**Kick-off: wall-mounted AC car charger with a fixed lead**

Home owners and small car parks want to charge overnight without fetching a cable from the boot. We need a three-phase Mode 3 charger (IEC 61851-1) for a garage or outside wall. The driver takes the connector, plugs in and shows a card.

**Output and car side**
- 32 A per phase at 230/400 V, 50 Hz: 22 kW, for eight hours at a time, silently.
- Type 2 connector to IEC 62196-2: well 51.8 mm across and 35.5 mm deep, for pins of 6 and 3 mm.
- The connector is dead unless a car asks for power. A switch that fails to open must be reported.
- Two charges a day for ten years.

**Wall side**
- At most 270 mm wide, 720 mm high and 160 mm deep, not counting the connector and lead.
- Under 9 kg with the lead, so that one installer can hang it.
- Flat wall; installers set M8 hanger bolts.
- The supply cable, 13 to 21 mm thick, comes from above, sometimes through the wall behind. A data cable may join it.
- The installer wires it without opening the factory-sealed electronics, and cannot touch mains terminals by accident while the wiring space is open.

**Use and abuse**
- Outdoors, -25 to +40 °C, sun and rain; IP54, IK08.
- The connector parks on the unit, one-handed, with under 100 N in or out. Parked, it takes 100 N downward at the end of its grip.
- The lead is stored on the unit; that place bears 100 N.
- A 100 N pull on the lead must not reach a terminal.
- A car may run over the connector.
- Charging state can be read from a few steps away.

**Business**
- 50,000 a year. Middle of the market: cost matters, but not before safety.
- We assemble and test in-house, boards included. Suppliers offer sheet metal, die casting, plastics and rubber moulding, turning, stamping, die cutting, extrusion and cable making.

The designer's answer:

Heights are from the cover's lowest edge, depths from the wall. Connector depths are from its rim.

## What the brief turns into

1. **Current.** √3 × 400 V × 32 A = 22.2 kW. I use 6 mm² wires (32/6 = 5.3 A/mm²) and a 40 A contactor.
2. **Heat.** I allow 20 W of loss inside. About 0.3 m² of exposed cover at 5 W/m²K gives 20/(0.3 × 5) = 13 K at its surface; the boards run hotter. The sun's heat comes on top and isn't in this sum, so the closed, silent box without a fan is not yet proven.
3. **Tug on the parked connector.** The grip ends 187 mm in front of the rim. With 100 N there, the parking block takes 100 × 187/26 = 720 N near its tip. This is the hardest static load on the front.

## Two skins: one for rain, one for sealing

4. **A sealed inner box under a loose outer cover.** A single sealed cover would be simpler, but the installer would open the electronics at every visit. Here the cover only sheds rain. It hooks on at the top and takes two screws underneath, in slots that let it grow with heat.
5. **Box.** Its wall line is 218 mm wide and 403 mm high. It narrows to 148 mm at the foot, so the lower wall bolts pass beside the sealed room; the upper pair sits above it.
6. **Plastic, not aluminium.** About 0.3 m² of wall 3 mm thick is 0.9 litre: 2.4 kg in aluminium, 1.1 kg in polycarbonate. The extra 1.3 kg would take my 7.8 kg estimate past the 9 kg limit, and touchable metal would need earthing. Tub, inner front and inner covers are PC V0; the sunlit cover is ASA.
7. **Seal.** A foam ring 5 mm thick is pressed by the tub's rim to 3.4 mm, a squeeze of 32%. The screw bosses stop the lid there, so a heavy hand cannot crush it. Eight screws pass inside the seal line and get bonded washers.

## A wiring bay the installer can open safely

8. **Own opening.** A separately gasketed cover closes a window of about 164 x 62 mm over the supply terminals. The main seal stays shut, but the bay opens into the same room as the boards; a dividing wall would need sealed passages for the wires.
9. **Second barrier.** A terminal cover covers the mains part of that window. Its side wall, in line with a partition in the tub, separates mains from low voltage.
10. **Entries.** An M32 gland sits on top. Break-out skins for M16 on top and M32 and M16 at the back serve the other routes.

## Where the connector parks

11. **In front, not beside.** A holster beside the box needs 218 + 117 = 335 mm of width against 270. I sink it 40 mm into the raised front panel. The price is that the parked connector, with its strain relief, stands about 325 mm off the wall.
12. **Guidance.** The holster copies a car inlet without pins. Its block is only 29 mm long, so the funnelled groove catches the connector first.
13. **Catch.** A stainless leaf drops into the connector's upper lock window. I estimate 20 to 35 N to pull out. An electric lock would add a drive and wiring to hold a dead connector.

## Switching and the path of current

14. **Contactor.** A bought four-pole unit with a mirror contact opens every live conductor and reports a welded pole. Relays on the board would put their heat there and need their own weld detection. An upright DIN rail leaves each wire a bend to give in.
15. **Leakage sensor.** All four live wires pass through it; earth runs beside it.
16. **Contact order.** Sleeve mouths lie 10 mm (earth), 13 mm (live) and 17 mm (pilots) behind the rim. Earth makes first and parts last; the pilots part before the live contacts.

## A connector that lives on the ground

17. **Body and grip.** Glass-filled PA6 V0 for stiffness. Each sleeve stands in its own tube, with an O-ring on its collar. A retainer traps the collars and forms the groove that the grip closes on.
18. **Wheel.** The grip has walls of 2.5 to 4.2 mm and five hoop ribs in each shell.
19. **Pull on the lead.** Identical toothed clamps hold the sheath in the tub and in the grip. With friction of 0.3 on both sides, 100 N needs 100/(2 × 0.3) = 170 N of squeeze, or 85 N per screw.

## Hanging the lead

20. **Separate hanger below the box**, in PA6-GF30. Moulding it onto the tub would lengthen that tool from 495 to 643 mm. The lead leaves through its hollow neck. With 100 N at the lip, 113 mm out, and 123 mm from the bolts to the lower edge, the two bolts share 92 N of pull.

## Making 50,000 a year

- **Covers, tub, inner front, hanger, holster, light guide, clamps, connector mouldings:** injection moulding. Most walls get 0.6° of draft; the tub's therefore taper from 4.2 mm at the floor to 2.2 mm at the rim. Slides form the gland holes and the lock windows.
- **Bolt caps, strain relief:** moulded TPU.
- **Gaskets, smoked front film:** die cut from sheet, so each is flat and of one thickness.
- **Contact sleeves:** turned brass, silver plated. Turning gives collar, groove and bore in one clamping.
- **Catch spring:** stamped and formed, with inside bends of four thicknesses.
- **Boards:** assembled and lacquered in-house, with sockets and contacts masked.
- **Bought:** contactor, earth terminal, rail, leakage sensor, glands, grommets, gland plug, O-rings, washers, magnet, coding resistor, lead, and tapping screws in two diameters.

## Order of assembly

1. Screw the loaded rail and the leakage sensor into the tub; fit glands and boards, then lay the wires.
2. Thread strain relief and retainer onto the lead. Crimp the sleeves and the coding resistor, and fit the O-rings.
3. Load the connector body and screw on the retainer. Clamp the sheath and close the grip on its sealant.
4. Pass the other end through its gland, clamp it and connect it.
5. Build light guide, film, holster, front board and gaskets onto the inner front. Plug it in and close it with eight screws. Stick gasket and magnet to the bay cover.
6. Test insulation, earth, pilot signals and leakage trip.
7. On site: bolt up tub and hanger, press in the bolt caps, wire the supply, fit terminal cover, bay cover and outer cover, park the connector.

## Check against the brief

- **22 kW, 32 A, silent:** 32 A is within the contactor's 40 A, and there is no fan, only the contactor's click. Whether that rating holds in the warm box isn't shown; the temperature rise over eight hours is to be worked out with sun on the cover, then tested, hottest at +40 °C.
- **Type 2 fit:** to be tested with gauges. Draft makes the well 52.4 mm at the mouth and 51.6 mm at the floor, around the nominal 51.8.
- **Dead connector, failed switch reported:** to be tested with the finished boards.
- **Two charges a day for ten years:** 7,300 cycles, to be tested on sleeves, contactor and catch, which bends twice in each.
- **Size:** met, 240 x 643 x 142 mm against 270 x 720 x 160, housing and hanger together. The supply gland ends below the housing's top edge.
- **Mass under 9 kg:** estimated at up to 7.8 kg; to be weighed with the full 6 m of lead.
- **M8 bolts:** met with openings 9 mm wide, four in the tub and two in the hanger.
- **Supply and data entries:** met from above, with a gland for 13 to 21 mm. The rear and data routes have break-out skins. Their grommets, M32 and M16, are to be packed in the box, with a plug for the supply gland when the cable comes from behind; the parts list lacks all of these so far.
- **Wiring without opening the sealed electronics:** missed in part. The main lid stays shut, but damp and dirt can reach the boards through the open bay. The boards are therefore coated with acrylic lacquer, but their sockets and the contactor stay open to both. This needs a dividing wall with sealed wire passages, unless the buyer, still to be asked, agrees to the shared room. Finger safety is to be tested with a probe.
- **IP54:** to be tested. Lid screws are up to 197 mm apart; a bow of 0.35 mm between them lowers the squeeze to 25%.
- **IK08 and -25 to +40 °C:** to be tested, as is sunlight on the PC holster, film and tub sides, which need UV-stable grades.
- **Parking under 100 N:** to be tested; estimate 20 to 35 N.
- **100 N on the parked grip:** to be tested, above all at the block's free edge; first its wall, 2.9 mm thick at the root and 2.4 mm near the tip, must be calculated for the 720 N.
- **100 N on the hanger, and on the lead:** to be tested.
- **Car wheel:** to be tested, after a strength sum for the open shroud, which three lock windows weaken.
- **Visible state:** a lit bar 80 x 4 mm; to be tested in sunlight.
- **Card:** read through the smoked film; to be tested with the finished front board.
- **Cost:** not costed; quotes for mouldings and bought parts are still to be asked for.

The lead is sold 6 m long; only about 3.2 m of it is drawn outside the box, in loops on a floor below the hanger. How all 6 m hang on the cradle has yet to be laid out. One trade-off remains: the grip is closed with sealant, so a damaged lead is replaced together with its connector.

design.py (build123d, millimetres) builds the pieces and their assembly, and ends with product, the parts list, where each made piece names the folder of its shop programs. Its other words: bodies: what moves as one, the first standing still; joins: how the copies of a body hold; joints: a tree, each at 0 in the pose drawn; holds_by: the pair that keeps a setting, or hand, or load; flexible: thin and springy; stops: copies that meet at the end of a range; order: each copy with the way it comes from, and how far; show: about six seconds of the product at work; stands: false if it is held, hung or bolted down; mounted: what a wall, door or bench holds; comes_out: pulls right out; bends: pressed aside as the other moves; carries: the load of its use; yearly: how many are made in a year; spec: the ratings, loads, sizes and flows of such a product; turn: leaves its place by turning; tools: tool points with their payload; harnesses: wires and cables with their ends, holds and runs, cut to length. Part 1 of 2:

FILE: design.py
"""Wall-mounted 22 kW AC car charger with a fixed lead, its Type 2 connector parked in the holster.

Pieces are drawn as they hang: x across, y up from the cover's lowest edge, z out of the wall.
"""
from collections import namedtuple
from functools import cache
from math import atan2, cos, degrees, hypot, radians, sin, tan

from build123d import *


WALL = 3
DRAFT = 0.6
SLOPE = tan(radians(DRAFT))
BIG, SMALL, PILOT_RATIO = 4.2, 2.9, 0.85  # screws for plastics and their holes

# Outer cover. A side profile is: bottom and top at the wall, depth, lower and upper radius.
BEVEL = {73: (0, 495, 142, 48, 58), 98: (16, 490, 133, 42, 48), 120: (34, 482, 113, 36, 38)}
BAND_X, _, SIDE_X = BEVEL
BEVEL_WALLS = (4.5, 3.3, 3.8)
BAND_RECESS = 2
UNDER_ANGLE, TOP_ANGLE, SIDE_ANGLE = 15, 3, 1
SIDE_WINDOW = (53, 462, 96, 28, 26)
COVER_BACK, CUT_OUT = 7, 75
PANEL_H, PANEL_Y, PANEL_Z, PANEL_GAP, FILM = 230, 257, 140, 0.5, 0.5
HOOK_X, HOOK_Y, HOOK_L, HOOK_T = 68, 490, 6, 3.8
TAB_X, TAB_Y, TAB_Z, TAB_H = 64, 15.5, 24, 12

# Rear housing and inner front; the sealed box is given by its walls' middle line
FLANGE_T = 6.5
BOX_X, BOX_TOP, BOX_STEP, FOOT_X, BOX_BOTTOM = 109, 455, 78, 74, 52
WING = (44, 473, 97, 20, 20)
TONGUE, SEAL, SQUEEZE, GROOVE, LIP, SKIRT = 2.2, 5, 1.6, 5.6, 2, 5.5
LID_Z = 104
RIM_Z = LID_Z - SEAL + SQUEEZE
SIDE_SCREWS = [(s * 94, y) for s in (-1, 1) for y in (93, 243, 440)]
LID_SCREWS = [*SIDE_SCREWS, (-42, 67), (42, 67)]
WASHER_D, WASHER_T = 9, 1
WALL_BOLTS = [(s * 92, y) for s in (-1, 1) for y in (55, 472)]  # slots for the installer's M8 hanger bolts
Entry = namedtuple("Entry", "at side thread flats nut_flats body cable")
SUPPLY_D, LEAD_D = 18, 14.8  # five 6 mm2 cores for 32 A are this thick
SUPPLY, LEAD = Entry((-42, BOX_TOP, 50), 1, 32, 36, 41, 25, SUPPLY_D), Entry((0, BOX_BOTTOM, 24), -1, 25, 30, 32, 22, LEAD_D)  # glands M32 and M25
GLAND_WALL, GLAND_THREAD, GLAND_PLAY, LOCK_NUT_T = 4.4, 11, 0.3, 6
DATA_THREAD, KNOCKOUT_SKIN, BREAK_SKIN, GROMMET_RECESS = 16, 2, 0.45, 4
TOP_KNOCKOUTS = [(51, 45), (67, 67)]
BACK_KNOCKOUTS = [(-36, 427, SUPPLY.thread), (56, 435, DATA_THREAD), (56, 401, DATA_THREAD)]
BAY_W, BAY_H, BAY_Y, BAY_Z, BAY_RIB = 166, 64, 411, 114.5, 15
BAY_SCREWS = [(s * 94, y) for s in (-1, 1) for y in (392, 424)]
MAGNET_AT, MAGNET_D, MAGNET_T = (30, 386.5), 12, 5
GUARD_X, GUARD_W, GUARD_H, GUARD_Z, GUARD_T, GUARD_COLLAR, GUARD_GRIP = -20.5, 120, 60, 95.5, 2.5, 7, 12
GUARD_SCREWS = [(-73, 406), (27, 424)]
PARTITION_X, PARTITION_Y, PARTITION_L = 37.5, 360, 40  # between mains and low voltage
LIGHT_Y, LIGHT_W, LIGHT_H = 322, 80, 4

# Boards (middle, size, thickness, screws from the middle) and switchgear
BOARD_Z, FRONT_BOARD_Z = 36, 126
POWER_BOARD = ((-35, 325), (138, 138), 2, [(x, s * 63) for x in (-64, -25, 64) for s in (-1, 1)])
CONTROL_BOARD = ((73, 335), (64, 162), 1.6, [*((s * 27, y) for s in (-1, 1) for y in (-76, 34)), (12, 75)])
PLUG_NOTCH = 20  # room for the Ethernet plug, in line with its knockout
JACK_PEGS = [(TOP_KNOCKOUTS[0][0] - CONTROL_BOARD[0][0] + s * 5.7, 50) for s in (-1, 1)]  # of the RJ45 jack
FRONT_BOARD = ((0, 328), (124, 74), 1.6, [(s * 56, y) for s in (-1, 1) for y in (-31, 31)])
RAIL_X, RAIL_Y, RAIL_Z, RAIL_L, RAIL_H = 22, 156, 13, 104, 7.5  # the rail is upright, so that each wire has a bend to give in
RAIL_SCREWS = [(RAIL_X, RAIL_Y + s * 43) for s in (-1, 1)]
CONTACTOR_W, CONTACTOR_H, POLE_PITCH, POLE_Z, MOUTH, EARTH_W, EARTH_H = 54, 85, 13.5, 25, 2, 8.2, 48
COIL_X, COIL_Z, COIL_PITCH = 13.5, 37, 5
END_STOP_D = 4
END_STOPS = [(RAIL_X + s * 21, RAIL_Y + t * (CONTACTOR_W + EARTH_W + END_STOP_D + 1) / 2) for s in (-1, 1) for t in (-1, 1)]
SENSOR_X, SENSOR_Y, SENSOR_Z, SENSOR_W, SENSOR_T, SENSOR_H, SENSOR_EYE, SENSOR_FEET = -38, 212, 20, 42, 12, 50, 26, 52
SENSOR_SCREWS = [(SENSOR_X + s * SENSOR_FEET / 2, SENSOR_Y) for s in (-1, 1)]

# The lead's two anchorages: a screwed bar presses it with a tooth into a saddle
CLAMP_Y, CLAMP_BACK = 76, 13  # in the housing, and from the grip's tail
CLAMP_L, CLAMP_W, CLAMP_T, CLAMP_GAP, CLAMP_BITE, CLAMP_TOOTH = 30, 12, 4, 1.5, 1.5, 3.5
CLAMP_SCREWS = [(s * 11.5, 0) for s in (-1, 1)]

# Holster, with z from the floor of its groove; block and groove as on an IEC 62196-2 Type 2 car inlet
HOLSTER_Y, HOLSTER_Z, HOLSTER_WALL = 220, 100, 2.5
BEZEL_D, DISH_D, DISH_DEPTH, BEZEL_SLOT_R = 116.5, 81, 6, 54
BLOCK, BLOCK_L, INLET_GROOVE, FUNNEL = (51.5, 18.8), 29, (65.5, 25.5), 2.2  # the block is short, so that the groove guides first
LEDGE_Z, LEDGE_HOLE, SEAT_Z, BEZEL_SEAL = 135, 87.5, 128, 3
HOLSTER_SCREWS = [(51 * cos(radians(a)), 51 * sin(radians(a))) for a in range(45, 360, 90)]
NOTCH_W, NOTCH_TOP = 11.5, 37
CATCH_W, CATCH_T, CATCH_R, CATCH_SCREW = 10, 0.6, 2.4, 31.5
CATCH_LINE = [(36, CATCH_T / 2), (25.5, CATCH_T / 2), (25.5, 16.5), (19.7, 21.3), (25, 30.5)]

# Connector, with z from its rim: IEC 62196-2 Type 2 female. Outlines are (diameter, height of the flat).
SHROUD, WELL, WELL_DEPTH, TUBE_SET_BACK = (60, 23), (51.8, 18.9), 35.5, 8
GUIDE, GUIDE_RIBS = (63.6, 24.7), 8  # ribs on the shroud fill the inlet's groove
POWER_PINS = {"L1": (-16, 0), "L2": (-8, -13.9), "L3": (8, -13.9), "N": (16, 0), "PE": (0, 0)}  # seen from the grip, as on the face of a car's inlet
PILOT_PINS = {"CP": (8, 11.2), "PP": (-8, 11.2)}  # CP lies on the side of N
PINS, LIVE = POWER_PINS | PILOT_PINS, ["L1", "L2", "L3", "N"]
# A sleeve is sized by its fingers, collar, barrel, crimp bore, length before the collar, and the mouth that pinches the pin
Contact = namedtuple("Contact", "tube pin fingers collar barrel cup length mouth")
POWER_CONTACT = Contact(13.8, 6, 8, 11, 5.5, 3.5, 25.5, 5.6)
PILOT_CONTACT = Contact(9.3, 3, 4.5, 7, 3, 1.2, 18.5, 2.7)  # shorter, so that it makes last and parts first
CONTACTS = {net: POWER_CONTACT if net in POWER_PINS else PILOT_CONTACT for net in PINS}
BODY_L = WELL_DEPTH + WALL
SEATS = {net: BODY_L if net in LIVE else WELL_DEPTH for net in PINS}  # the live sleeves stand back, so that earth makes first and parts last
LEAD_IN, MOUTH_L, RELIEF, SOCKET_FLOOR, SLIT_ROOT, SLIT_W = 0.5, 3, 0.3, 3.5, 4.5, 0.8
COLLAR_L, BARREL_L, CUP_L = 5, 12, 9
RING_CORD, RING_GROOVE_W, RING_GROOVE_DEPTH = 1.5, 2, 1  # an O-ring seals each collar in its well
BARREL_ENDS = {net: seat + COLLAR_L + BARREL_L for net, seat in SEATS.items()}
SPIGOT, SPIGOT_L, RETAINER, RETAINER_T = (48, 19.5), 7, (52, 22), 3.5
RETAINER_SCREWS = [(0, 15.5), (17, -10), (-17, -10)]
LOCK_W, LOCK_FROM, LOCK_TO, LOCK_ANGLES = 13, 18.3, 28, (0, 90, 180)  # cars lock from above or from either side
# The grip's spine: radius, y, z, wall
GRIP = [(29, 0, BODY_L + 0.1, 2.5), (28.5, -0.5, 56, 2.5), (27, -1, 74, 3.5), (23.5, 1, 88, 4.2), (18.5, 4.5, 100, 4),
        (16.5, 4.5, 114, 3.5), (18, -2, 132, 3.5), (20, -12.5, 152, 3.5), (21, -25, 171, 3.2), (20.5, -36.5, 187, 3)]
GRIP_DROOP, GRIP_STEPS = 40, 20
GRIP_WALL, GRIP_FLANGE, GRIP_LIP = 2.5, 4, 2
GRIP_RIBS, GRIP_RIB_H = range(7, 16, 2), 7  # their steps along the spine, and their height with the wall
BOOT_L, BOOT_TIP, BOOT_NECK, BOOT_FLANGE, BOOT_SLOTS, BOOT_PITCH, BOOT_SLOT = 37, 13, 24, 30, 4, 8, 3.5

FLOOR_BELOW_HANGER = 122
LEAD_WAY = [(320, (0, -24, 200), (0, -25, 125), (35, -55, 60), (30, -120, 46)),
            (156, (10, -170, 34), (0, -205, 22), (15, -255, 10)),
            (322, (70, -280, 8), (120, -205, 8), (100, -130, 8), (30, -95, 8)),
            (246, (-40, -130, 8), (-80, -200, 8), (-100, -280, 8)),
            (395, (-75, -355, 8), (-15, -400, 8), (65, -400, 8), (125, -350, 8), (145, -275, 8)),
            (242, (145, -195, 10), (115, -120, 20), (45, -85, 25)),
            (252, (-20, -120, 26), (-65, -200, 25), (-85, -275, 22)),
            (322, (-65, -350, 20), (5, -375, 12), (75, -345, 14), (135, -280, 24)),
            (246, (155, -200, 28), (125, -130, 32), (50, -105, 28)),
            (242, (-15, -145, 38), (-50, -215, 38), (-65, -290, 38)),
            (470, (-35, -350, 70), (-10, -375, 140), (0, -385, 215), (0, -380, 295), (0, -360, 370))]

# Cable hanger
HANGER_TOP, HANGER_BOTTOM, HANGER_X, HANGER_SPLAY, HANGER_TAPER = 46, -148, 47, 2, 3.5
NECK_R, NECK_FRONT = 51, 55
CRADLE_Y, CROWN, HANGER_LIP_Y, HANGER_LIP_T, HANGER_DEPTH = -93, 10, -48, 11, 128
CAP_X, CAP_Y, CAP_D, CAP_FOOT, PRY_W, PRY_Z = 29, -25, 21, 24, 6, 39

UP = (Align.CENTER, Align.CENTER, Align.MIN)


def grip_section(step):
    """Place, radius and wall of the grip at a step along its spine."""
    share = step / GRIP_STEPS
    (radius, y, z), (wall, _, _) = (Edge.make_spline([Vector(row[k], *row[1:3]) for row in GRIP]) @ share for k in (0, 3))
    return Location((0, y, z), (GRIP_DROOP * share**1.8, 0, 0)), radius, wall


def in_wall(at, side):
    """On the inner face of the box's drafted top (side 1) or bottom wall, with z outward."""
    x, y, z = at
    return Location((x, y - side * (TONGUE / 2 + (RIM_Z - z) * SLOPE), z), (-side * (90 + DRAFT), 0, 0))


TAIL = grip_section(GRIP_STEPS)[0]
GRIP_SCREWS = [(66, 19), (78, -17.5), *((p.Z, p.Y) for s in (-1, 1) for p in [(grip_section(GRIP_RIBS[-1])[0] * Pos(Y=s * 12.4)).position])]
GRIP_CLAMP, BOX_CLAMP = TAIL * Plane((0, 0, -CLAMP_BACK), (0, 1, 0), (-1, 0, 0)).location, Pos(0, CLAMP_Y, LEAD.at[2])
TO_PROXIMITY, PROXIMITY_R = Rot(Z=degrees(atan2(*PINS["PP"][::-1]))), hypot(*PINS["PP"])


# Features that the mouldings share; each but the saddle, which is returned, acts on the part being built

def peg(spots, d, root, tip, mode=Mode.ADD):
    """Drafted pins or holes along z, d across at the tip."""
    radii = [d / 2 + abs(tip - root) * SLOPE, d / 2]
    with Locations(*[(x, y, min(root, tip)) for x, y in spots]):
        Cone(*(radii if root < tip else radii[::-1]), abs(tip - root), align=UP, mode=mode)


def bore(spots, d, z0, z1):
    with Locations(*[(x, y, min(z0, z1)) for x, y in spots]):
        Cylinder(d / 2, abs(z1 - z0), align=UP, mode=Mode.SUBTRACT)


def pilot(spots, screw, mouth, floor):
    bore(spots, round(PILOT_RATIO * screw, 1), mouth, floor)


def drafted(outline, root, tip, mode=Mode.ADD, draft=DRAFT):
    """The outline, laid at z = root and narrowing toward z = tip."""
    solid = Solid.extrude_taper(outline.face(), (0, 0, abs(tip - root)), draft)
    add((solid if tip > root else solid.mirror(Plane.XY)).moved(Pos(Z=root)), mode=mode)


def post(spots, top, screw, core):
    """A screw boss on a column that is cored out from the back."""
    floor = top - 3.5 * screw
    peg(spots, 2.3 * screw, floor, top)
    peg(spots, core + 5, WALL, floor)
    peg(spots, core, 0, floor - 2.5, Mode.SUBTRACT)
    pilot(spots, screw, top, floor)


def seal_groove(line, z):
    """Two lips under a lid, to each side of its gasket."""
    for grow, root, tip, mode in ((GROOVE / 2 + LIP, z, z - SKIRT, Mode.ADD), (GROOVE / 2, z - SKIRT, z, Mode.SUBTRACT),
                                  (-GROOVE / 2, z, z - SKIRT, Mode.ADD), (-GROOVE / 2 - LIP, z - SKIRT, z, Mode.SUBTRACT)):
        drafted(line(grow), root, tip, mode)


def knockout(place, thread):
    """A skin that lies on z = 0 of the place, with a groove round it to break at."""
    with Locations(place * Pos(Z=BREAK_SKIN)):
        Cylinder((thread + GLAND_PLAY) / 2, WALL + 1, align=UP, mode=Mode.SUBTRACT)
        Cone(thread / 2 - 0.5, thread / 2 - 2, KNOCKOUT_SKIN - BREAK_SKIN, align=UP)


def saddle(length, depth):
    """A rib with two bosses under a clamp bar; the lead lies along y."""
    with BuildPart() as p:
        drafted(oblong(length, CLAMP_TOOTH, 1), -depth, 0)
        for x, _ in CLAMP_SCREWS:  # gussets take the pull
            drafted(oblong(2.4, CLAMP_W, 1, x), -depth, 0)
        peg(CLAMP_SCREWS, 6.4, -depth, 0)
        peg(CLAMP_SCREWS, 2.1, 0, -depth, Mode.SUBTRACT)
        Cylinder(LEAD_D / 2, CLAMP_W, rotation=(90, 0, 0), mode=Mode.SUBTRACT)
    return p.part


# Outlines

def oblong(w, h, r, x=0, y=0):
    with BuildSketch() as s, Locations((x, y)):
        RectangleRounded(w, h, r)
    return s.sketch


def flatted(size, grow=0):
    """A Type 2 outline: round, with a flat on top."""
    with BuildSketch() as s:
        Circle(size[0] / 2 + grow)
        split(bisect_by=Plane.XZ.offset(-size[1] - grow))
    return s.sketch


def both_sides(points):
    return [*points, *((-x, y) for x, y in reversed(points))]


def box_line(grow):
    foot, side = FOOT_X + grow, BOX_X + grow
    with BuildSketch() as s:
        Polygon(*both_sides([(foot, BOX_BOTTOM - grow), (foot, BOX_STEP - grow), (side, BOX_STEP - grow), (side, BOX_TOP + grow)]), align=None)
    return s.sketch


def bay_line(grow):
    return oblong(BAY_W + 2 * grow, BAY_H + 2 * grow, 8 + grow, y=BAY_Y)


def side_profile(x, sizes, inset=0):
    bottom, top, depth, *radii = sizes
    low = lambda z: (z, bottom + inset + z * tan(radians(UNDER_ANGLE)))
    high = lambda z: (z, top - inset - z * tan(radians(TOP_ANGLE)))
    with BuildSketch(Plane.ZY.offset(-x)) as s:
        Polygon(low(0), low(depth - inset), high(depth - inset), high(0), align=None)
        for end, radius in zip((0, -1), radii):
            fillet(s.vertices().group_by(Axis.X)[-1].sort_by(Axis.Y)[end], radius - inset)
    return s.sketch


def screws_of(board):
    (x, y), _, _, screws = board
    return [(x + dx, y + dy) for dx, dy in screws]


# Enclosure

@cache
def cover_body(depth=0):
    """The cover as a solid: outside at depth 0, inside at depth 1."""
    with BuildPart() as p:
        loft([side_profile(x, sizes, depth * wall) for (x, sizes), wall in zip(BEVEL.items(), BEVEL_WALLS)])
        mirror(about=Plane.YZ)
        extrude(side_profile(BAND_X, BEVEL[BAND_X], max(BAND_RECESS, depth * BEVEL_WALLS[0])), 2 * BAND_X, (-1, 0, 0))
        drafted(oblong(2 * (SIDE_X - depth * WALL), 1200, 5), COVER_BACK, 150, Mode.INTERSECT, SIDE_ANGLE)
    return p.part


def side_windows():
    for s in (-1, 1):
        yield Solid.extrude(side_profile(s * BOX_X, SIDE_WINDOW).face(), (s * (SIDE_X + 3 - BOX_X), 0, 0))


def make_outer_cover():
    with BuildPart() as p:
        add(cover_body())
        add([cover_body(1), *side_windows()], mode=Mode.SUBTRACT)
        Box(2 * BAND_X, 1200, CUT_OUT, align=UP, mode=Mode.SUBTRACT)
        flare = 4 * tan(radians(20))  # lets the window swing off the panel
        drafted(oblong(2 * (BAND_X + flare), PANEL_H + 2 * flare, 2, y=PANEL_Y), PANEL_Z - 4, PANEL_Z, Mode.SUBTRACT, 20)
        for s in (-1, 1):
            with Locations((s * (HOOK_X - 1), HOOK_Y + HOOK_T / 2, COVER_BACK)):
                Box(13, HOOK_T, HOOK_L, align=UP)
            with Locations((s * (TAB_X + 1.5), TAB_Y, TAB_Z)):
                Box(18, TAB_H, WALL, align=UP)
            with BuildSketch(Plane.ZY.offset(-s * (BAND_X + WALL / 2))):
                Polygon((TAB_Z, TAB_Y - TAB_H / 2), (CUT_OUT - 6, TAB_Y + TAB_H / 2), (TAB_Z, TAB_Y + TAB_H / 2), align=None)
            extrude(amount=WALL / 2, both=True)
        with BuildSketch(Plane.XY.offset(TAB_Z)), Locations((-TAB_X, TAB_Y), (TAB_X, TAB_Y)):
            SlotOverall(BIG + 2, BIG + 0.4, rotation=90)  # the cover grows more with heat than the housing
        extrude(amount=WALL, mode=Mode.SUBTRACT)
    return p.part


def make_rear_housing():
    root = TONGUE / 2 + (RIM_Z - WALL) * SLOPE
    with BuildSketch() as flange:
        Polygon(*both_sides([(x, b[0]) for x, b in BEVEL.items()] + [(x, b[1]) for x, b in reversed(BEVEL.items())]), align=None)
    with BuildPart() as wing:
        drafted(oblong(2 * root, 1200, 1.5, BOX_X), WALL, RIM_Z)
        extrude(side_profile(BOX_X, WING), 5, both=True, mode=Mode.INTERSECT)
    with BuildPart() as p:
        drafted(flange.sketch, 0, FLANGE_T)
        drafted(offset(flange.sketch, -WALL, mode=Mode.PRIVATE), FLANGE_T, WALL, Mode.SUBTRACT)
        with Locations((0, BOX_TOP + root + 1, 0)):
            Box(2 * HOOK_X - 5, 50, 20, align=(Align.CENTER, Align.MIN, Align.CENTER), mode=Mode.SUBTRACT)
        Box(2 * HANGER_X + 1, 2 * HANGER_TOP, 20, mode=Mode.SUBTRACT)
        loft([box_line(root).moved(Pos(Z=WALL)), box_line(TONGUE / 2).moved(Pos(Z=RIM_Z))])
        loft([box_line(-root).moved(Pos(Z=WALL)), box_line(-TONGUE / 2).moved(Pos(Z=RIM_Z))], mode=Mode.SUBTRACT)
        add([wing.part, wing.part.mirror(Plane.YZ)])
        for x, y in SIDE_SCREWS:  # webs tie the columns to the walls
            drafted(oblong(BOX_X - abs(x), 3.2, 1.2, (x + BOX_X * x / abs(x)) / 2, y), WALL, 85)
        post(LID_SCREWS, LID_Z, BIG, 8)
        post(GUARD_SCREWS, GUARD_Z, SMALL, 8)
        drafted(oblong(2 * root, PARTITION_L, 1.5, PARTITION_X, PARTITION_Y), WALL, GUARD_Z + GUARD_T)
        add(saddle(CLAMP_L, LEAD.at[2] - WALL).moved(BOX_CLAMP))
        post(screws_of(POWER_BOARD) + screws_of(CONTROL_BOARD), BOARD_Z, SMALL, 3)
        post(SENSOR_SCREWS, SENSOR_Z, SMALL, 3)
        post([(-TAB_X, TAB_Y), (TAB_X, TAB_Y)], TAB_Z, BIG, 5)
        peg(RAIL_SCREWS, 11, WALL, RAIL_Z)
        pilot(RAIL_SCREWS, BIG, RAIL_Z, WALL)
        peg(END_STOPS, END_STOP_D, WALL, RAIL_Z + RAIL_H)
        for s in (-1, 1):  # horns that the cover hooks behind
            reach = HOOK_Y + HOOK_T - 0.3 - BOX_TOP
            drafted(oblong(WALL, reach, 1, s * HOOK_X, BOX_TOP + reach / 2), WALL, 28)
            with Locations((s * HOOK_X, HOOK_Y, FLANGE_T)):
                Box(5, 10, HOOK_L + 0.8, align=(Align.CENTER, Align.MIN, Align.MIN), mode=Mode.SUBTRACT)
        for entry in (SUPPLY, LEAD):
            with Locations(in_wall(entry.at, entry.side) * Pos(Z=1)):
                Cylinder(0.63 * entry.flats, GLAND_WALL - 1, align=UP)
            with Locations(Location(entry.at, (90, 0, 0))):
                Cylinder((entry.thread + GLAND_PLAY) / 2, 10, mode=Mode.SUBTRACT)
        for x, z in TOP_KNOCKOUTS:
            knockout(in_wall((x, BOX_TOP, z), 1), DATA_THREAD)
        for x, y, thread in BACK_KNOCKOUTS:  # sunk, so that the flange of the installer's membrane grommet clears the wall
            peg([(x, y)], thread + 13, WALL, GROMMET_RECESS + KNOCKOUT_SKIN)
            peg([(x, y)], thread + 8, 0, GROMMET_RECESS, Mode.SUBTRACT)
            knockout(Location((x, y, GROMMET_RECESS + KNOCKOUT_SKIN), (180, 0, 0)), thread)
        with BuildSketch(), Locations(*WALL_BOLTS):
            SlotOverall(14, 9, rotation=90)
        extrude(amount=WALL, mode=Mode.SUBTRACT)
    return p.part


def make_inner_front():
    face, top, centre = LID_Z + WALL, PANEL_Z - FILM, [(0, HOLSTER_Y)]
    flare = 2 * (top - face) * tan(radians(2))
    w, h = 2 * (BAND_X - PANEL_GAP) + flare, PANEL_H - 2 * PANEL_GAP + flare
    cups = [(x, HOLSTER_Y + y) for x, y in HOLSTER_SCREWS]
    with BuildPart() as p:
        seal_groove(box_line, LID_Z)
        extrude(box_line(GROOVE / 2 + LIP).moved(Pos(Z=LID_Z)), WALL)
        drafted(oblong(w, h, 2.5, y=PANEL_Y), face, top, draft=2)
        drafted(oblong(w - 2 * WALL, h - 2 * WALL, 2, y=PANEL_Y), LID_Z, top - WALL, Mode.SUBTRACT, 2)
        peg(centre, BEZEL_D + 6, top - WALL, LEDGE_Z - WALL)
        peg(cups, 12, LEDGE_Z - WALL, SEAT_Z - 2.5)
        peg(centre, BEZEL_D + 1, top, LEDGE_Z, Mode.SUBTRACT)
        peg(cups, 7.6, LEDGE_Z, SEAT_Z, Mode.SUBTRACT)
        bore(centre, LEDGE_HOLE, LID_Z, top)
        bore(cups, SMALL + 0.3, LID_Z, top)
        extrude(oblong(LIGHT_W + 0.4, LIGHT_H + 0.4, 1, y=LIGHT_Y), top, mode=Mode.SUBTRACT)
        peg(screws_of(FRONT_BOARD), 7, top - WALL, FRONT_BOARD_Z)
        pilot(screws_of(FRONT_BOARD), SMALL, FRONT_BOARD_Z, top - WALL)
        drafted(bay_line(TONGUE / 2), face, BAY_Z - SEAL + SQUEEZE)
        drafted(bay_line(-TONGUE / 2), BAY_Z, LID_Z, Mode.SUBTRACT)
        peg(BAY_SCREWS, 9.5, face, BAY_Z)
        peg(BAY_SCREWS, 8.5, LID_Z, BAY_Z - 17.5)
        pilot(BAY_SCREWS, BIG, BAY_Z, BAY_Z - 15)
        bore(LID_SCREWS, BIG + 0.4, LID_Z, face)
    return p.part


def make_bay_cover():
    with BuildPart() as p:
        seal_groove(bay_line, BAY_Z)
        with BuildSketch(Plane.XY.offset(BAY_Z)):
            add(bay_line(GROOVE / 2 + LIP))
            for x, y in BAY_SCREWS[:2]:
                add(oblong(2 * abs(x) + 12, 14, 6, y=y))
        extrude(amount=WALL)
        for s in (-1, 1):  # ribs keep the gasket from bowing it
            drafted(oblong(BAY_W - 20, LIP, 0.5, y=BAY_Y + s * (BAY_H / 2 - 9)), BAY_Z, BAY_Z - BAY_RIB)
        peg([MAGNET_AT], MAGNET_D + 4, BAY_Z + WALL, BAY_Z + WALL + MAGNET_T)
        peg([MAGNET_AT], MAGNET_D + 0.2, BAY_Z + WALL + MAGNET_T, BAY_Z + WALL, Mode.SUBTRACT)
        bore(BAY_SCREWS, BIG + 0.4, BAY_Z, BAY_Z + WALL)
    return p.part


def make_terminal_cover():
    """Keeps fingers off the mains terminals while the bay is open."""
    with BuildPart() as p:
        extrude(oblong(GUARD_W, GUARD_H, 6, GUARD_X, BAY_Y).moved(Pos(Z=GUARD_Z)), GUARD_T)
        extrude(oblong(GUARD_W / 2, GUARD_H, 1, GUARD_X + GUARD_W / 4, BAY_Y).moved(Pos(Z=GUARD_Z)), GUARD_T)
        drafted(oblong(WALL, GUARD_H - 1, 1, PARTITION_X, BAY_Y), GUARD_Z, BOARD_Z)
        drafted(oblong(40, LIP, 0.5, GUARD_X, BAY_Y), GUARD_Z + GUARD_T, GUARD_Z + GUARD_T + GUARD_GRIP)
        peg(GUARD_SCREWS, 10.5, GUARD_Z, GUARD_Z - GUARD_COLLAR)  # collars keep it on its posts when the screws are out
        peg(GUARD_SCREWS, 2.3 * SMALL + 0.25, GUARD_Z - GUARD_COLLAR, GUARD_Z, Mode.SUBTRACT)
        bore(GUARD_SCREWS, SMALL + 0.3, GUARD_Z, GUARD_Z + GUARD_T)
    return p.part


def make_gasket(line):
    with BuildPart() as p:
        with BuildSketch():
            add(line(SEAL / 2))
            add(line(-SEAL / 2), mode=Mode.SUBTRACT)
        extrude(amount=SEAL)
    return p.part


def make_bezel_gasket():
    with BuildPart() as p:
        Cylinder(BEZEL_D / 2, BEZEL_SEAL, align=UP)
        bore([(0, 0)], LEDGE_HOLE, 0, BEZEL_SEAL)
        bore(HOLSTER_SCREWS, 7.5, 0, BEZEL_SEAL)
    return p.part


def make_front_panel():
    """A smoked film over the light bar and the card reader."""
    with BuildPart() as p:
        extrude(oblong(2 * (BAND_X - PANEL_GAP), PANEL_H - 2 * PANEL_GAP, 1.5), FILM)
        bore([(0, HOLSTER_Y - PANEL_Y)], BEZEL_D + 1.2, 0, FILM)
    return p.part


def make_light_guide():
    with BuildPart() as p:
        extrude(oblong(LIGHT_W + 8, LIGHT_H + 8, 2), -1.5)
        extrude(oblong(LIGHT_W, LIGHT_H, 1), WALL)
        drafted(oblong(LIGHT_W, LIGHT_H, 1), -1.5, -7)
    return p.part


def make_holster():
    face = PANEL_Z - HOLSTER_Z
    dish, t = face - DISH_DEPTH, HOLSTER_WALL
    with BuildPart() as p:
        with Locations((0, 0, face - WALL)):
            Cylinder(BEZEL_D / 2, WALL, align=UP)
        peg([(0, 0)], DISH_D + 2 * t, face - WALL, dish - t)
        peg(HOLSTER_SCREWS, 7, face - WALL, SEAT_Z - HOLSTER_Z)
        for grow, root, mode in ((t, dish - t, Mode.ADD), (0, dish, Mode.SUBTRACT)):
            drafted(flatted(INLET_GROOVE, grow), root, -grow, mode)
            drafted(oblong(NOTCH_W + 2 * grow, 20 + 2 * grow, 1 + grow, y=NOTCH_TOP - 10), root, -grow, mode)
        peg([(0, 0)], DISH_D, face, dish, Mode.SUBTRACT)
        drafted(flatted(INLET_GROOVE, FUNNEL), dish, dish - 4, Mode.SUBTRACT, 35)
        drafted(flatted(BLOCK), 0, BLOCK_L - 3)
        drafted(flatted(BLOCK, (3 - BLOCK_L) * SLOPE), BLOCK_L - 3, BLOCK_L, draft=25)
        drafted(flatted(BLOCK, -2.6), BLOCK_L, 0, Mode.SUBTRACT)
        peg([(0, CATCH_SCREW)], 7, -t, -12.5)
        pilot([(0, CATCH_SCREW)], SMALL, 0, -10)
        pilot(HOLSTER_SCREWS, SMALL, SEAT_Z - HOLSTER_Z, face - WALL)
        with Locations((0, 0, face)), PolarLocations(BEZEL_SLOT_R, 4):
            Box(7.5, 3, 3, mode=Mode.SUBTRACT)
    return p.part


def make_catch_spring():
    with BuildPart() as p:
        with BuildSketch(Plane.YZ):
            with BuildLine():
                FilletPolyline(*CATCH_LINE, radius=CATCH_R + CATCH_T / 2)
            trace(line_width=CATCH_T)
        extrude(amount=CATCH_W / 2, both=True)
        bore([(0, CATCH_SCREW)], SMALL + 0.3, 0, CATCH_T)
    return p.part


# Cable hanger

def hanger_half_width(y, z):
    return HANGER_X - y * tan(radians(HANGER_SPLAY)) - z * tan(radians(HANGER_TAPER))


@cache
def neck(inset):
    radii = [NECK_R - inset + (CAP_Y - y) * SLOPE for y in (HANGER_BOTTOM, HANGER_TOP)]
    return Solid.make_cone(*radii, HANGER_TOP - HANGER_BOTTOM, Plane((0, HANGER_BOTTOM, NECK_FRONT - NECK_R), (0, 0, -1), (0, 1, 0)))


@cache
def hanger_body(inset=0):
    front, floor, lip = HANGER_DEPTH - inset, CRADLE_Y - inset, HANGER_LIP_Y - inset
    back = HANGER_DEPTH - HANGER_LIP_T - 2 + inset
    with BuildPart() as envelope:
        for y in (HANGER_BOTTOM, HANGER_TOP):
            with BuildSketch(Plane.XZ.offset(-y)):
                Polygon(*both_sides([(hanger_half_width(y, z) - inset, z) for z in (0, HANGER_DEPTH + 5)]), align=None)
        loft()
    with BuildPart() as p:
        with BuildSketch(Plane.ZY) as s:
            Polygon((0, HANGER_BOTTOM), (front + 1, HANGER_BOTTOM), (front - 2, lip), (back, lip), (back - 2, floor), (0, floor), align=None)
            fillet(s.vertices().sort_by_distance((back, floor))[0], 10 + inset)
        extrude(amount=60, both=True)
        add(envelope.part, mode=Mode.INTERSECT)
        fillet(p.edges().group_by(Axis.Y)[-1].sort_by(SortBy.LENGTH)[:2], 10 - inset)
        with BuildSketch():
            with BuildLine():
                arc = ThreePointArc((-42, floor - 1), (0, floor + CROWN), (42, floor - 1))
                Line(arc @ 1, arc @ 0)
            make_face()
        extrude(amount=back + 1)
        add(neck(inset))
        add(envelope.part, mode=Mode.INTERSECT)
        split(bisect_by=Plane((0, HANGER_BOTTOM, 0), z_dir=(0, 1, -tan(radians(UNDER_ANGLE)))))
    return p.part


def make_hanger():
    pockets = [(-CAP_X, CAP_Y), (CAP_X, CAP_Y)]  # for two of the installer's hanger bolts
    with BuildPart() as room:
        add(hanger_body(WALL))
        peg(pockets, CAP_D + 4.5, NECK_FRONT, 0, Mode.SUBTRACT)
    with BuildPart() as p:
        add(hanger_body())
        add(room.part, mode=Mode.SUBTRACT)
        peg(pockets, CAP_D, NECK_FRONT, CAP_FOOT, Mode.SUBTRACT)
        peg(pockets, CAP_D - 1.5, CAP_FOOT, WALL, Mode.SUBTRACT)  # the cap stops on this step
        bore(pockets, 9, 0, WALL)
        for x, y in pockets:  # a notch to pry the cap out by
            drafted(oblong(PRY_W, 3, 0.5, x, y - CAP_D / 2), NECK_FRONT, PRY_Z, Mode.SUBTRACT)
    return p.part


def make_bolt_cap():
    with BuildPart() as hollow:
        peg([(0, 0)], CAP_D - 4.5, CAP_FOOT, NECK_FRONT)
        add(neck(2.3).moved(Pos(-CAP_X, -CAP_Y)), mode=Mode.INTERSECT)
    with BuildPart() as p:
        peg([(0, 0)], CAP_D - 0.6, CAP_FOOT + 5, NECK_FRONT)
        peg([(0, 0)], CAP_D + 0.5, CAP_FOOT + 5, CAP_FOOT)  # this ring grips in the pocket
        add(neck(0.3).moved(Pos(-CAP_X, -CAP_Y)), mode=Mode.INTERSECT)
        add(hollow.part, mode=Mode.SUBTRACT)
    return p.part


# Connector

def well():
    return Solid.extrude_taper(flatted(WELL, WELL_DEPTH * SLOPE * 0.75).face(), (0, 0, WELL_DEPTH), DRAFT)


def lock_window(angle):
    """For the car's lock bolt; the holster's catch drops into the upper one."""
    return Solid.make_box(100, LOCK_W, LOCK_TO - LOCK_FROM, Plane((0, -LOCK_W / 2, LOCK_FROM))).rotate(Axis.Z, angle)


def make_connector_body():
    back = BODY_L + SPIGOT_L
    with BuildPart() as envelope:
        drafted(flatted(GUIDE), BODY_L, 4)
        drafted(flatted(GUIDE, (4 - BODY_L) * SLOPE), 4, 0, draft=30)
    with BuildPart() as p:
        drafted(flatted(SHROUD), BODY_L, 0)
        extrude(flatted(GUIDE, 1).moved(Pos(Z=WELL_DEPTH)), WALL)
        for k in range(GUIDE_RIBS // 2):
            drafted(oblong(GUIDE[0] + 6, 3.2, 1).rotate(Axis.Z, 360 / GUIDE_RIBS * (k + 0.5)), BODY_L, 0)
        add(envelope.part, mode=Mode.INTERSECT)
        for room in (well(), *map(lock_window, LOCK_ANGLES)):
            add(room, mode=Mode.SUBTRACT)
        drafted(flatted(WELL, 1.3), 0, 2, Mode.SUBTRACT, 40)
        drafted(flatted(SPIGOT), BODY_L, back)
        drafted(flatted(SPIGOT, -1.8), back, BODY_L, Mode.SUBTRACT)
        peg(RETAINER_SCREWS, 6.4, BODY_L, back)
        pilot(RETAINER_SCREWS, SMALL, back, WELL_DEPTH + 1.5)
        for net, c in CONTACTS.items():
            spot = [PINS[net]]
            peg(spot, c.tube - 0.3, WELL_DEPTH, TUBE_SET_BACK)
            peg(spot, c.collar + 2.6, BODY_L, back)
            peg(spot, c.collar + 0.3, back, SEATS[net], Mode.SUBTRACT)
            peg(spot, c.fingers + 0.8, SEATS[net], TUBE_SET_BACK + 1.5, Mode.SUBTRACT)
            bore(spot, c.pin + 0.6, 0, BODY_L)
            with Locations((*PINS[net], back - 1.5)):  # lead-in for the O-ring
                Cone(c.collar / 2, c.collar / 2 + 0.55, 1.5, align=UP, mode=Mode.SUBTRACT)
    return p.part


def make_sleeve(c):
    """A socket contact of four fingers, relieved inside so that only their tips bear; z = 0 is the face of its collar."""
    with BuildPart() as p:
        with BuildSketch(Plane.XZ):
            mouth, relief, tip, end = c.mouth / 2, (c.pin + RELIEF) / 2, -c.length, COLLAR_L + BARREL_L
            Polygon((0, -SOCKET_FLOOR), (relief, -SOCKET_FLOOR), (relief, tip + MOUTH_L), (mouth, tip + MOUTH_L), (mouth, tip + LEAD_IN),
                    (mouth + LEAD_IN, tip), (c.fingers / 2, tip), (c.fingers / 2, 0), (c.collar / 2, 0), (c.collar / 2, COLLAR_L),
                    (c.barrel / 2, COLLAR_L), (c.barrel / 2, end), (c.cup / 2, end), (c.cup / 2, end - CUP_L), (0, end - CUP_L), align=None)
            with Locations((c.collar / 2, COLLAR_L / 2)):
                Rectangle(2 * RING_GROOVE_DEPTH, RING_GROOVE_W, mode=Mode.SUBTRACT)
        revolve()
        with Locations((0, 0, tip)), PolarLocations(0, 2, angular_range=180):
            Box(c.collar, SLIT_W, c.length - SLIT_ROOT, align=UP, mode=Mode.SUBTRACT)
    return p.part


def make_retainer():
    """Traps the sleeves' collars; its skirt and the body form the groove that the grip closes on."""
    skirt, plate = BODY_L + GRIP_FLANGE + 0.4, BODY_L + SPIGOT_L
    back, chimney = plate + RETAINER_T, BARREL_ENDS["N"] + 1
    with BuildPart() as p:
        drafted(flatted(RETAINER), back, skirt)
        drafted(flatted(SPIGOT, 0.2), skirt, plate, Mode.SUBTRACT)
        peg([PINS[net] for net in LIVE], POWER_CONTACT.barrel + 3.5, back, chimney)  # these shroud the live barrels
        for net, c in CONTACTS.items():
            peg([PINS[net]], c.collar - 0.5, plate, SEATS[net] + COLLAR_L)
            peg([PINS[net]], c.barrel + 0.5, chimney, SEATS[net] + COLLAR_L, Mode.SUBTRACT)
        drafted(oblong(PROXIMITY_R, 3.2, 1, PROXIMITY_R / 2).moved(TO_PROXIMITY), back, BODY_L, Mode.SUBTRACT)  # passes the coding resistor
        bore(RETAINER_SCREWS, SMALL + 0.3, plate, back)
    return p.part


@cache
def grip_body(depth=0):
    """The grip as a solid: outside at depth 0, inside at depth 1."""
    with BuildPart() as p:
        for place, radius, wall in map(grip_section, range(GRIP_STEPS + 1)):
            with BuildSketch(Plane(place)):
                Circle(radius - depth * wall)
        loft()
    return p.part


def grip_laps(depths, short, height):
    """A strip between two depths along each seam, standing out to the right."""
    sections = [grip_section(step) for step in (short, *range(1, GRIP_STEPS), GRIP_STEPS - short)]
    for s in (-1, 1):
        a, b = (Edge.make_spline([(place * Pos(Y=s * (radius - depth * wall))).position for place, radius, wall in sections]) for depth in depths)
        yield Solid.extrude(Face(Wire([a, Edge.make_line(a @ 1, b @ 1), b, Edge.make_line(b @ 0, a @ 0)])), (height, 0, 0))


def across(d, x0, x1, mode):
    """Drafted pins or holes at the grip's screws, d across at x1."""
    with Locations(*[Location((x1, y, z), (0, 90 if x0 > x1 else -90, 0)) for z, y in GRIP_SCREWS]):
        Cone(d / 2, d / 2 + abs(x1 - x0) * SLOPE, abs(x1 - x0), align=UP, mode=mode)


def make_grip(side):
    """One shell; the screws go in from the left."""
    mouth, tail = Plane(Location((0, 0, GRIP[0][2]), (0, -side * DRAFT, 0))), Plane(TAIL * Rot(0, side * DRAFT, 0))
    with BuildPart() as room:
        add(grip_body(1))
        split(bisect_by=mouth.offset(GRIP_FLANGE))
        split(bisect_by=tail.offset(-GRIP_WALL), keep=Keep.BOTTOM)
        for place, radius, _ in map(grip_section, GRIP_RIBS):  # hoops against a car's wheel
            with BuildPart(mode=Mode.PRIVATE) as rib:
                drafted(oblong(2.6, 60, 1), -28, 1)
                Cylinder(radius - GRIP_RIB_H, WALL, rotation=(0, 90, 0), mode=Mode.SUBTRACT)
            add(rib.part.moved(place * Rot(Y=-90 * side)), mode=Mode.SUBTRACT)
        across(6.4 if side > 0 else 9.4, side * 30, 0, Mode.SUBTRACT)
        if side > 0:
            add(saddle(50, 22).moved(GRIP_CLAMP), mode=Mode.SUBTRACT)
    with BuildPart() as pilots:
        across(round(PILOT_RATIO * SMALL, 1) - 0.4, 0, 25, Mode.ADD)
        add(grip_body(0.7), mode=Mode.INTERSECT)
    with BuildPart() as p:
        add(grip_body())
        add(room.part, mode=Mode.SUBTRACT)
        split(bisect_by=mouth.offset(0.02))
        split(bisect_by=tail.offset(-0.02), keep=Keep.BOTTOM)
        extrude(flatted(SPIGOT, 0.15).moved(Pos(Z=BODY_L)), GRIP_FLANGE + 1, mode=Mode.SUBTRACT)
        with Locations(TAIL):
            Cylinder(BOOT_NECK / 2 - 0.5, 3 * GRIP_WALL, mode=Mode.SUBTRACT)
        split(bisect_by=Plane.YZ, keep=Keep.TOP if side > 0 else Keep.BOTTOM)
        if side > 0:
            add(pilots.part, mode=Mode.SUBTRACT)
            add(list(grip_laps((0.45, 1.2), 0.15, GRIP_LIP + 0.6)), mode=Mode.SUBTRACT)  # takes the lip and a bead of sealant
        else:
            add(list(grip_laps((0.52, 0.94), 0.2, GRIP_LIP)))
            across(6, -35, -GRIP_WALL, Mode.SUBTRACT)
            across(SMALL + 0.3, -GRIP_WALL, 0, Mode.SUBTRACT)
    return p.part


def make_clamp_bar():
    top = CLAMP_GAP + CLAMP_T
    with BuildPart() as p:
        extrude(oblong(CLAMP_L, CLAMP_W, 3.5), top)
        Cylinder(LEAD_D / 2 + CLAMP_T, CLAMP_W, rotation=(90, 0, 0))
        with Locations((0, 0, -CLAMP_BITE)):
            Cylinder(LEAD_D / 2, CLAMP_W, rotation=(90, 0, 0), mode=Mode.SUBTRACT)
        with GridLocations(0, CLAMP_W + CLAMP_TOOTH, 1, 2):
            Cylinder(LEAD_D / 2, CLAMP_W, rotation=(90, 0, 0), mode=Mode.SUBTRACT)
        drafted(oblong(CLAMP_L, CLAMP_W, 3.5), CLAMP_GAP, LEAD_D, Mode.INTERSECT)
        peg(CLAMP_SCREWS, 6, LEAD_D, top, Mode.SUBTRACT)
        bore(CLAMP_SCREWS, SMALL + 0.3, 0, top)
    return p.part


def make_strain_relief():
    inside, flange, root = LEAD_D / 2 - 0.1, -GRIP_WALL - 3, GRIP[-1][0]
    with BuildPart() as p:
        with BuildSketch(Plane.XZ):
            with BuildLine():
                Polyline((BOOT_TIP, BOOT_L), (inside, BOOT_L), (inside, flange), (BOOT_FLANGE / 2, flange), (BOOT_FLANGE / 2, -GRIP_WALL),
                         (BOOT_NECK / 2, -GRIP_WALL), (BOOT_NECK / 2, 0), (root, 0))
                SagittaArc((root, 0), (BOOT_TIP, BOOT_L), -2)
            make_face()
        revolve()
        for k in range(BOOT_SLOTS):  # slots above and below leave a spine at each side, so that it bends with the lead
            with BuildSketch(Plane.XY.offset(2.5 + k * BOOT_PITCH)):
                Circle(root + 1)
                Circle(inside + 2.5, mode=Mode.SUBTRACT)
                Rectangle(3 * root, 4, mode=Mode.SUBTRACT)
            extrude(amount=BOOT_SLOT, mode=Mode.SUBTRACT)
    return p.part


# Boards

def make_board(board):
    _, (w, h), thickness, screws = board
    with BuildPart() as p:
        with BuildSketch() as s:
            Rectangle(w, h)
            if board is CONTROL_BOARD:
                with Locations((-w / 2, h / 2)):
                    Rectangle(2 * PLUG_NOTCH, 2 * PLUG_NOTCH, mode=Mode.SUBTRACT)
                screws = screws + JACK_PEGS
            fillet(s.vertices(), 2)
        extrude(amount=thickness)
        bore(screws, 3.2, 0, thickness)
    return p.part


# Bought parts

def make_screw(d, length):
    with BuildPart() as p:
        with BuildSketch(Plane.XZ):
            Polygon((0, -length), (0.1 * d, -length), (d / 2, 0.8 * d - length), (d / 2, 0), (0.95 * d, 0),
                    (0.95 * d, 0.48 * d), (0.62 * d, 0.83 * d), (0, 0.83 * d), align=None)
        revolve()
        with Locations((0, 0, 0.83 * d)):
            for turn in (0, 90):
                Box(d, 0.2 * d, 0.8 * d, rotation=(0, 0, turn), mode=Mode.SUBTRACT)
    return p.part


def make_gland(entry):
    with BuildPart() as p:
        for low, high in ((0, 5), (9, entry.body)):
            with BuildSketch(Plane.XY.offset(low)):
                RegularPolygon(entry.flats / 2, 6, major_radius=False)
            extrude(amount=high - low)
        with Locations((0, 0, -GLAND_THREAD)):
            Cylinder(entry.thread / 2, 2 * GLAND_THREAD, align=UP)
        with Locations((0, 0, entry.body)):
            Cone(entry.flats / 2 - 0.5, entry.flats / 2 - 4.5, 7, align=UP)
        bore([(0, 0)], entry.cable - 0.2, -GLAND_THREAD, entry.body + 7)
    return p.part


def make_lock_nut(entry):
    with BuildPart() as p:
        with BuildSketch():
            RegularPolygon(entry.nut_flats / 2, 6, major_radius=False)
            Circle(entry.thread / 2, mode=Mode.SUBTRACT)
        extrude(amount=LOCK_NUT_T)
    return p.part


def make_rail():  # DIN rail, EN 60715, 35 x 7.5
    with BuildPart() as p:
        with BuildSketch(Plane.YZ):
            Polygon(*both_sides([(13.5, 0), (13.5, RAIL_H - 1), (17.5, RAIL_H - 1), (17.5, RAIL_H), (12.5, RAIL_H), (12.5, 1)]), align=None)
        extrude(amount=RAIL_L / 2, both=True)
        bore([(y - RAIL_Y, 0) for _, y in RAIL_SCREWS], 5.3, 0, 1)
    return p.part


def make_rail_unit(width, height, depth, nose, poles, coil=False):
    """A modular device on a DIN foot; z = 0 lies on the rail."""
    mouths = [((k - (poles - 1) / 2) * POLE_PITCH, s * height / 2) for k in range(poles) for s in (-1, 1)]
    with BuildPart() as p:
        with BuildSketch(Plane.YZ):
            Polygon(*both_sides([(17.6, 0), (17.6, -1), (16.2, -1), (16.2, -2), (18.5, -5), (height / 2, -5),
                                 (height / 2, depth), (22.5, depth), (22.5, nose)]), align=None)
        extrude(amount=width / 2, both=True)
        with Locations(*[(x, y, POLE_Z) for x, y in mouths]):
            Box(7, 2 * MOUTH, 7, mode=Mode.SUBTRACT)
        if coil:  # and mirror contact
            with Locations((COIL_X, height / 2, COIL_Z)), GridLocations(COIL_PITCH, 0, 4, 1):
                Box(3.5, 2 * MOUTH, 3.5, mode=Mode.SUBTRACT)
        bore([(x, 0.75 * y) for x, y in mouths], 6, depth - 4, nose)
    return p.part


def make_leakage_sensor():
    with BuildPart() as p:
        with BuildSketch(Plane.XZ):
            with Locations((0, SENSOR_EYE)):
                Circle(SENSOR_W / 2)
            Rectangle(SENSOR_W, SENSOR_EYE, align=(Align.CENTER, Align.MIN))
            Rectangle(SENSOR_FEET + 10, 2, align=(Align.CENTER, Align.MIN))
            Rectangle(14, SENSOR_H, align=(Align.CENTER, Align.MIN))  # ends in its socket
            with Locations((0, SENSOR_EYE)):
                Circle(11, mode=Mode.SUBTRACT)
        extrude(amount=SENSOR_T / 2, both=True)
        bore([(x - SENSOR_X, 0) for x, _ in SENSOR_SCREWS], SMALL + 0.3, 0, 2)
    return p.part


def make_resistor():
    """Its tails, folded double, lie beside the core in the earth sleeve's barrel, at x = 0, and in the proximity sleeve's."""
    tail, rise = PILOT_CONTACT.cup / 2, 3
    earth = POWER_CONTACT.cup / 2 - tail
    with BuildPart() as p:
        with BuildLine(Plane.XZ):
            FilletPolyline((earth, 1 - CUP_L), (earth, rise), (PROXIMITY_R, rise), (PROXIMITY_R, 1 - CUP_L), radius=1.5)
        with BuildSketch(Plane((earth, 0, 1 - CUP_L))):
            Circle(tail)
        sweep()
        with Locations(((earth + PROXIMITY_R) / 2, 0, rise)):
            Cylinder(1.2, 6, rotation=(0, 90, 0))
    return p.part


def make_contact_ring(c):
    with BuildPart() as p:
        Torus(c.collar / 2 - RING_GROOVE_DEPTH + RING_CORD / 2, RING_CORD / 2)
    return p.part


def make_sealing_washer():
    with BuildPart() as p:
        Cylinder(WASHER_D / 2, WASHER_T, align=UP)
        bore([(0, 0)], BIG, 0, WASHER_T)
    return p.part


def make_magnet():
    with BuildPart() as p:
        Cylinder(MAGNET_D / 2, MAGNET_T, align=UP)
    return p.part

HUNG = Location((0, 0, -HANGER_BOTTOM), (90, 0, 0))
PARKED = HUNG * Pos(0, HOLSTER_Y, HOLSTER_Z)
SUPPLY_AXIS, LEAD_AXIS = (HUNG * in_wall(entry.at, entry.side) for entry in (SUPPLY, LEAD))
RAIL = HUNG * Location((RAIL_X, RAIL_Y, RAIL_Z), (0, 0, 90))
ON_RAIL = {"Contactor-1": RAIL * Pos(-EARTH_W / 2, 0, RAIL_H), "Earth terminal-1": RAIL * Pos(CONTACTOR_W / 2, 0, RAIL_H)}
CLAMPS = [HUNG * BOX_CLAMP, PARKED * GRIP_CLAMP]

if __name__ == "__main__":
    long_screw, short_screw, small_screw = make_screw(BIG, 16), make_screw(BIG, 9.5), make_screw(SMALL, 9.5)
    clamp_bar, clamp_screw, washer, cap = make_clamp_bar(), make_screw(SMALL, 13), make_sealing_washer(), make_bolt_cap()
    power_sleeve, pilot_sleeve = make_sleeve(POWER_CONTACT), make_sleeve(PILOT_CONTACT)
    power_ring, pilot_ring = make_contact_ring(POWER_CONTACT), make_contact_ring(PILOT_CONTACT)
    from_behind = Rot(180, 0, 0)
    assembly = Compound(children=[
        HUNG * make_rear_housing(),  # Rear housing-1
        HUNG * make_outer_cover(),  # Outer cover-1
        HUNG * make_inner_front(),  # Inner front-1
        HUNG * make_bay_cover(),  # Bay cover-1
        HUNG * make_terminal_cover(),  # Terminal cover-1
        HUNG * Pos(Z=LID_Z - SEAL) * make_gasket(box_line),  # Main gasket-1
        HUNG * Pos(Z=BAY_Z - SEAL) * make_gasket(bay_line),  # Bay gasket-1
        HUNG * Pos(0, HOLSTER_Y, LEDGE_Z) * make_bezel_gasket(),  # Bezel gasket-1
        HUNG * Pos(0, PANEL_Y, PANEL_Z - FILM) * make_front_panel(),  # Front panel-1
        HUNG * Pos(0, LIGHT_Y, PANEL_Z - FILM - WALL) * make_light_guide(),  # Light guide-1
        HUNG * Pos(*MAGNET_AT, BAY_Z + WALL) * make_magnet(),  # Tamper magnet-1
        PARKED * make_holster(),  # Holster-1
        PARKED * make_catch_spring(),  # Catch spring-1
        HUNG * make_hanger(),  # Cable hanger-1
        *[HUNG * Location((s * CAP_X, CAP_Y, 0), (0, 0, 90 - 90 * s)) * cap for s in (1, -1)],  # Bolt cap
        HUNG * Pos(*POWER_BOARD[0], BOARD_Z) * make_board(POWER_BOARD),  # Power board-1
        HUNG * Pos(*CONTROL_BOARD[0], BOARD_Z) * make_board(CONTROL_BOARD),  # Controller board-1
        HUNG * Pos(*FRONT_BOARD[0], FRONT_BOARD_Z - FRONT_BOARD[2]) * make_board(FRONT_BOARD),  # Front board-1
        RAIL * make_rail(),  # DIN rail-1
        ON_RAIL["Contactor-1"] * make_rail_unit(CONTACTOR_W, CONTACTOR_H, 44, 60, 4, coil=True),  # Contactor-1
        ON_RAIL["Earth terminal-1"] * make_rail_unit(EARTH_W, EARTH_H, 38, 40, 1),  # Earth terminal-1
        HUNG * Pos(SENSOR_X, SENSOR_Y, SENSOR_Z) * make_leakage_sensor(),  # Leakage sensor-1
        SUPPLY_AXIS * Pos(Z=GLAND_WALL) * make_gland(SUPPLY),  # Supply gland-1
        SUPPLY_AXIS * Pos(Z=-LOCK_NUT_T) * make_lock_nut(SUPPLY),  # Supply lock nut-1
        LEAD_AXIS * Pos(Z=GLAND_WALL) * make_gland(LEAD),  # Gland-1
        LEAD_AXIS * Pos(Z=-LOCK_NUT_T) * make_lock_nut(LEAD),  # Lock nut-1
        *[place * clamp_bar for place in CLAMPS],  # Cable clamp
        PARKED * make_connector_body(),  # Connector body-1
        *[PARKED * Pos(*PINS[net], SEATS[net]) * power_sleeve for net in POWER_PINS],  # Power sleeve
        *[PARKED * Pos(*PINS[net], SEATS[net]) * pilot_sleeve for net in PILOT_PINS],  # Pilot sleeve
        *[PARKED * Pos(*PINS[net], SEATS[net] + COLLAR_L / 2) * power_ring for net in POWER_PINS],  # Power O-ring
        *[PARKED * Pos(*PINS[net], SEATS[net] + COLLAR_L / 2) * pilot_ring for net in PILOT_PINS],  # Pilot O-ring
        PARKED * make_retainer(),  # Retainer-1
        PARKED * make_grip(1),  # Right grip shell-1
        PARKED * make_grip(-1),  # Left grip shell-1
        PARKED * TAIL * make_strain_relief(),  # Strain relief-1
        PARKED * TO_PROXIMITY * Pos(Z=BARREL_ENDS["PE"]) * make_resistor(),  # Coding resistor-1
        *[HUNG * Pos(x, y, LID_Z + WALL) * washer for x, y in LID_SCREWS],  # Sealing washer
        *[HUNG * Pos(x, y, LID_Z + WALL + WASHER_T) * long_screw for x, y in LID_SCREWS],  # Lid screw
        *[HUNG * Pos(x, y, BAY_Z + WALL) * long_screw for x, y in BAY_SCREWS],  # Bay screw
        *[HUNG * Pos(x, TAB_Y, TAB_Z + WALL) * long_screw for x in (-TAB_X, TAB_X)],  # Cover screw
        *[HUNG * Pos(x, y, RAIL_Z + 1) * short_screw for x, y in RAIL_SCREWS],  # Rail screw
        *[HUNG * Pos(x, y, BOARD_Z + b[2]) * small_screw for b in (POWER_BOARD, CONTROL_BOARD) for x, y in screws_of(b)],  # Board screw
        *[HUNG * Pos(x, y, SENSOR_Z + 2) * small_screw for x, y in SENSOR_SCREWS],  # Sensor screw
        *[HUNG * Pos(x, y, GUARD_Z + GUARD_T) * small_screw for x, y in GUARD_SCREWS],  # Terminal cover screw
        *[HUNG * Pos(x, y, FRONT_BOARD_Z - FRONT_BOARD[2]) * from_behind * small_screw for x, y in screws_of(FRONT_BOARD)],  # Front board screw
        *[HUNG * Pos(x, HOLSTER_Y + y, SEAT_Z - 2.5) * from_behind * small_screw for x, y in HOLSTER_SCREWS],  # Holster screw
        PARKED * Pos(0, CATCH_SCREW, CATCH_T) * small_screw,  # Catch screw-1
        *[PARKED * Pos(x, y, BODY_L + SPIGOT_L + RETAINER_T) * small_screw for x, y in RETAINER_SCREWS],  # Retainer screw
        *[PARKED * Location((-GRIP_WALL, y, z), (0, -90, 0)) * small_screw for z, y in GRIP_SCREWS],  # Grip screw
        *[place * Pos(x, y, CLAMP_GAP + CLAMP_T) * clamp_screw for place in CLAMPS for x, y in CLAMP_SCREWS],  # Clamp screw
    ])


def at(x, y, z):
    """A point of the wall's frame in the room."""
    return [x, -z, y - HANGER_BOTTOM]


def copies(piece, count, first=1):
    return [f"{piece}-{k}" for k in range(first, first + count)]


def put(what, way=None, travel=150):
    return {"put": [what] if isinstance(what, str) else what, **({"from": way, "travel": travel} if way else {})}


def made(name, material, finish):
    return {name: {"folder": name.lower().replace(" ", "_"), "material": material, "finish": finish}}


def bought(name, material, finish, grams, **more):
    return {"bought": name, "material": material, "finish": finish, "grams": grams, **more}
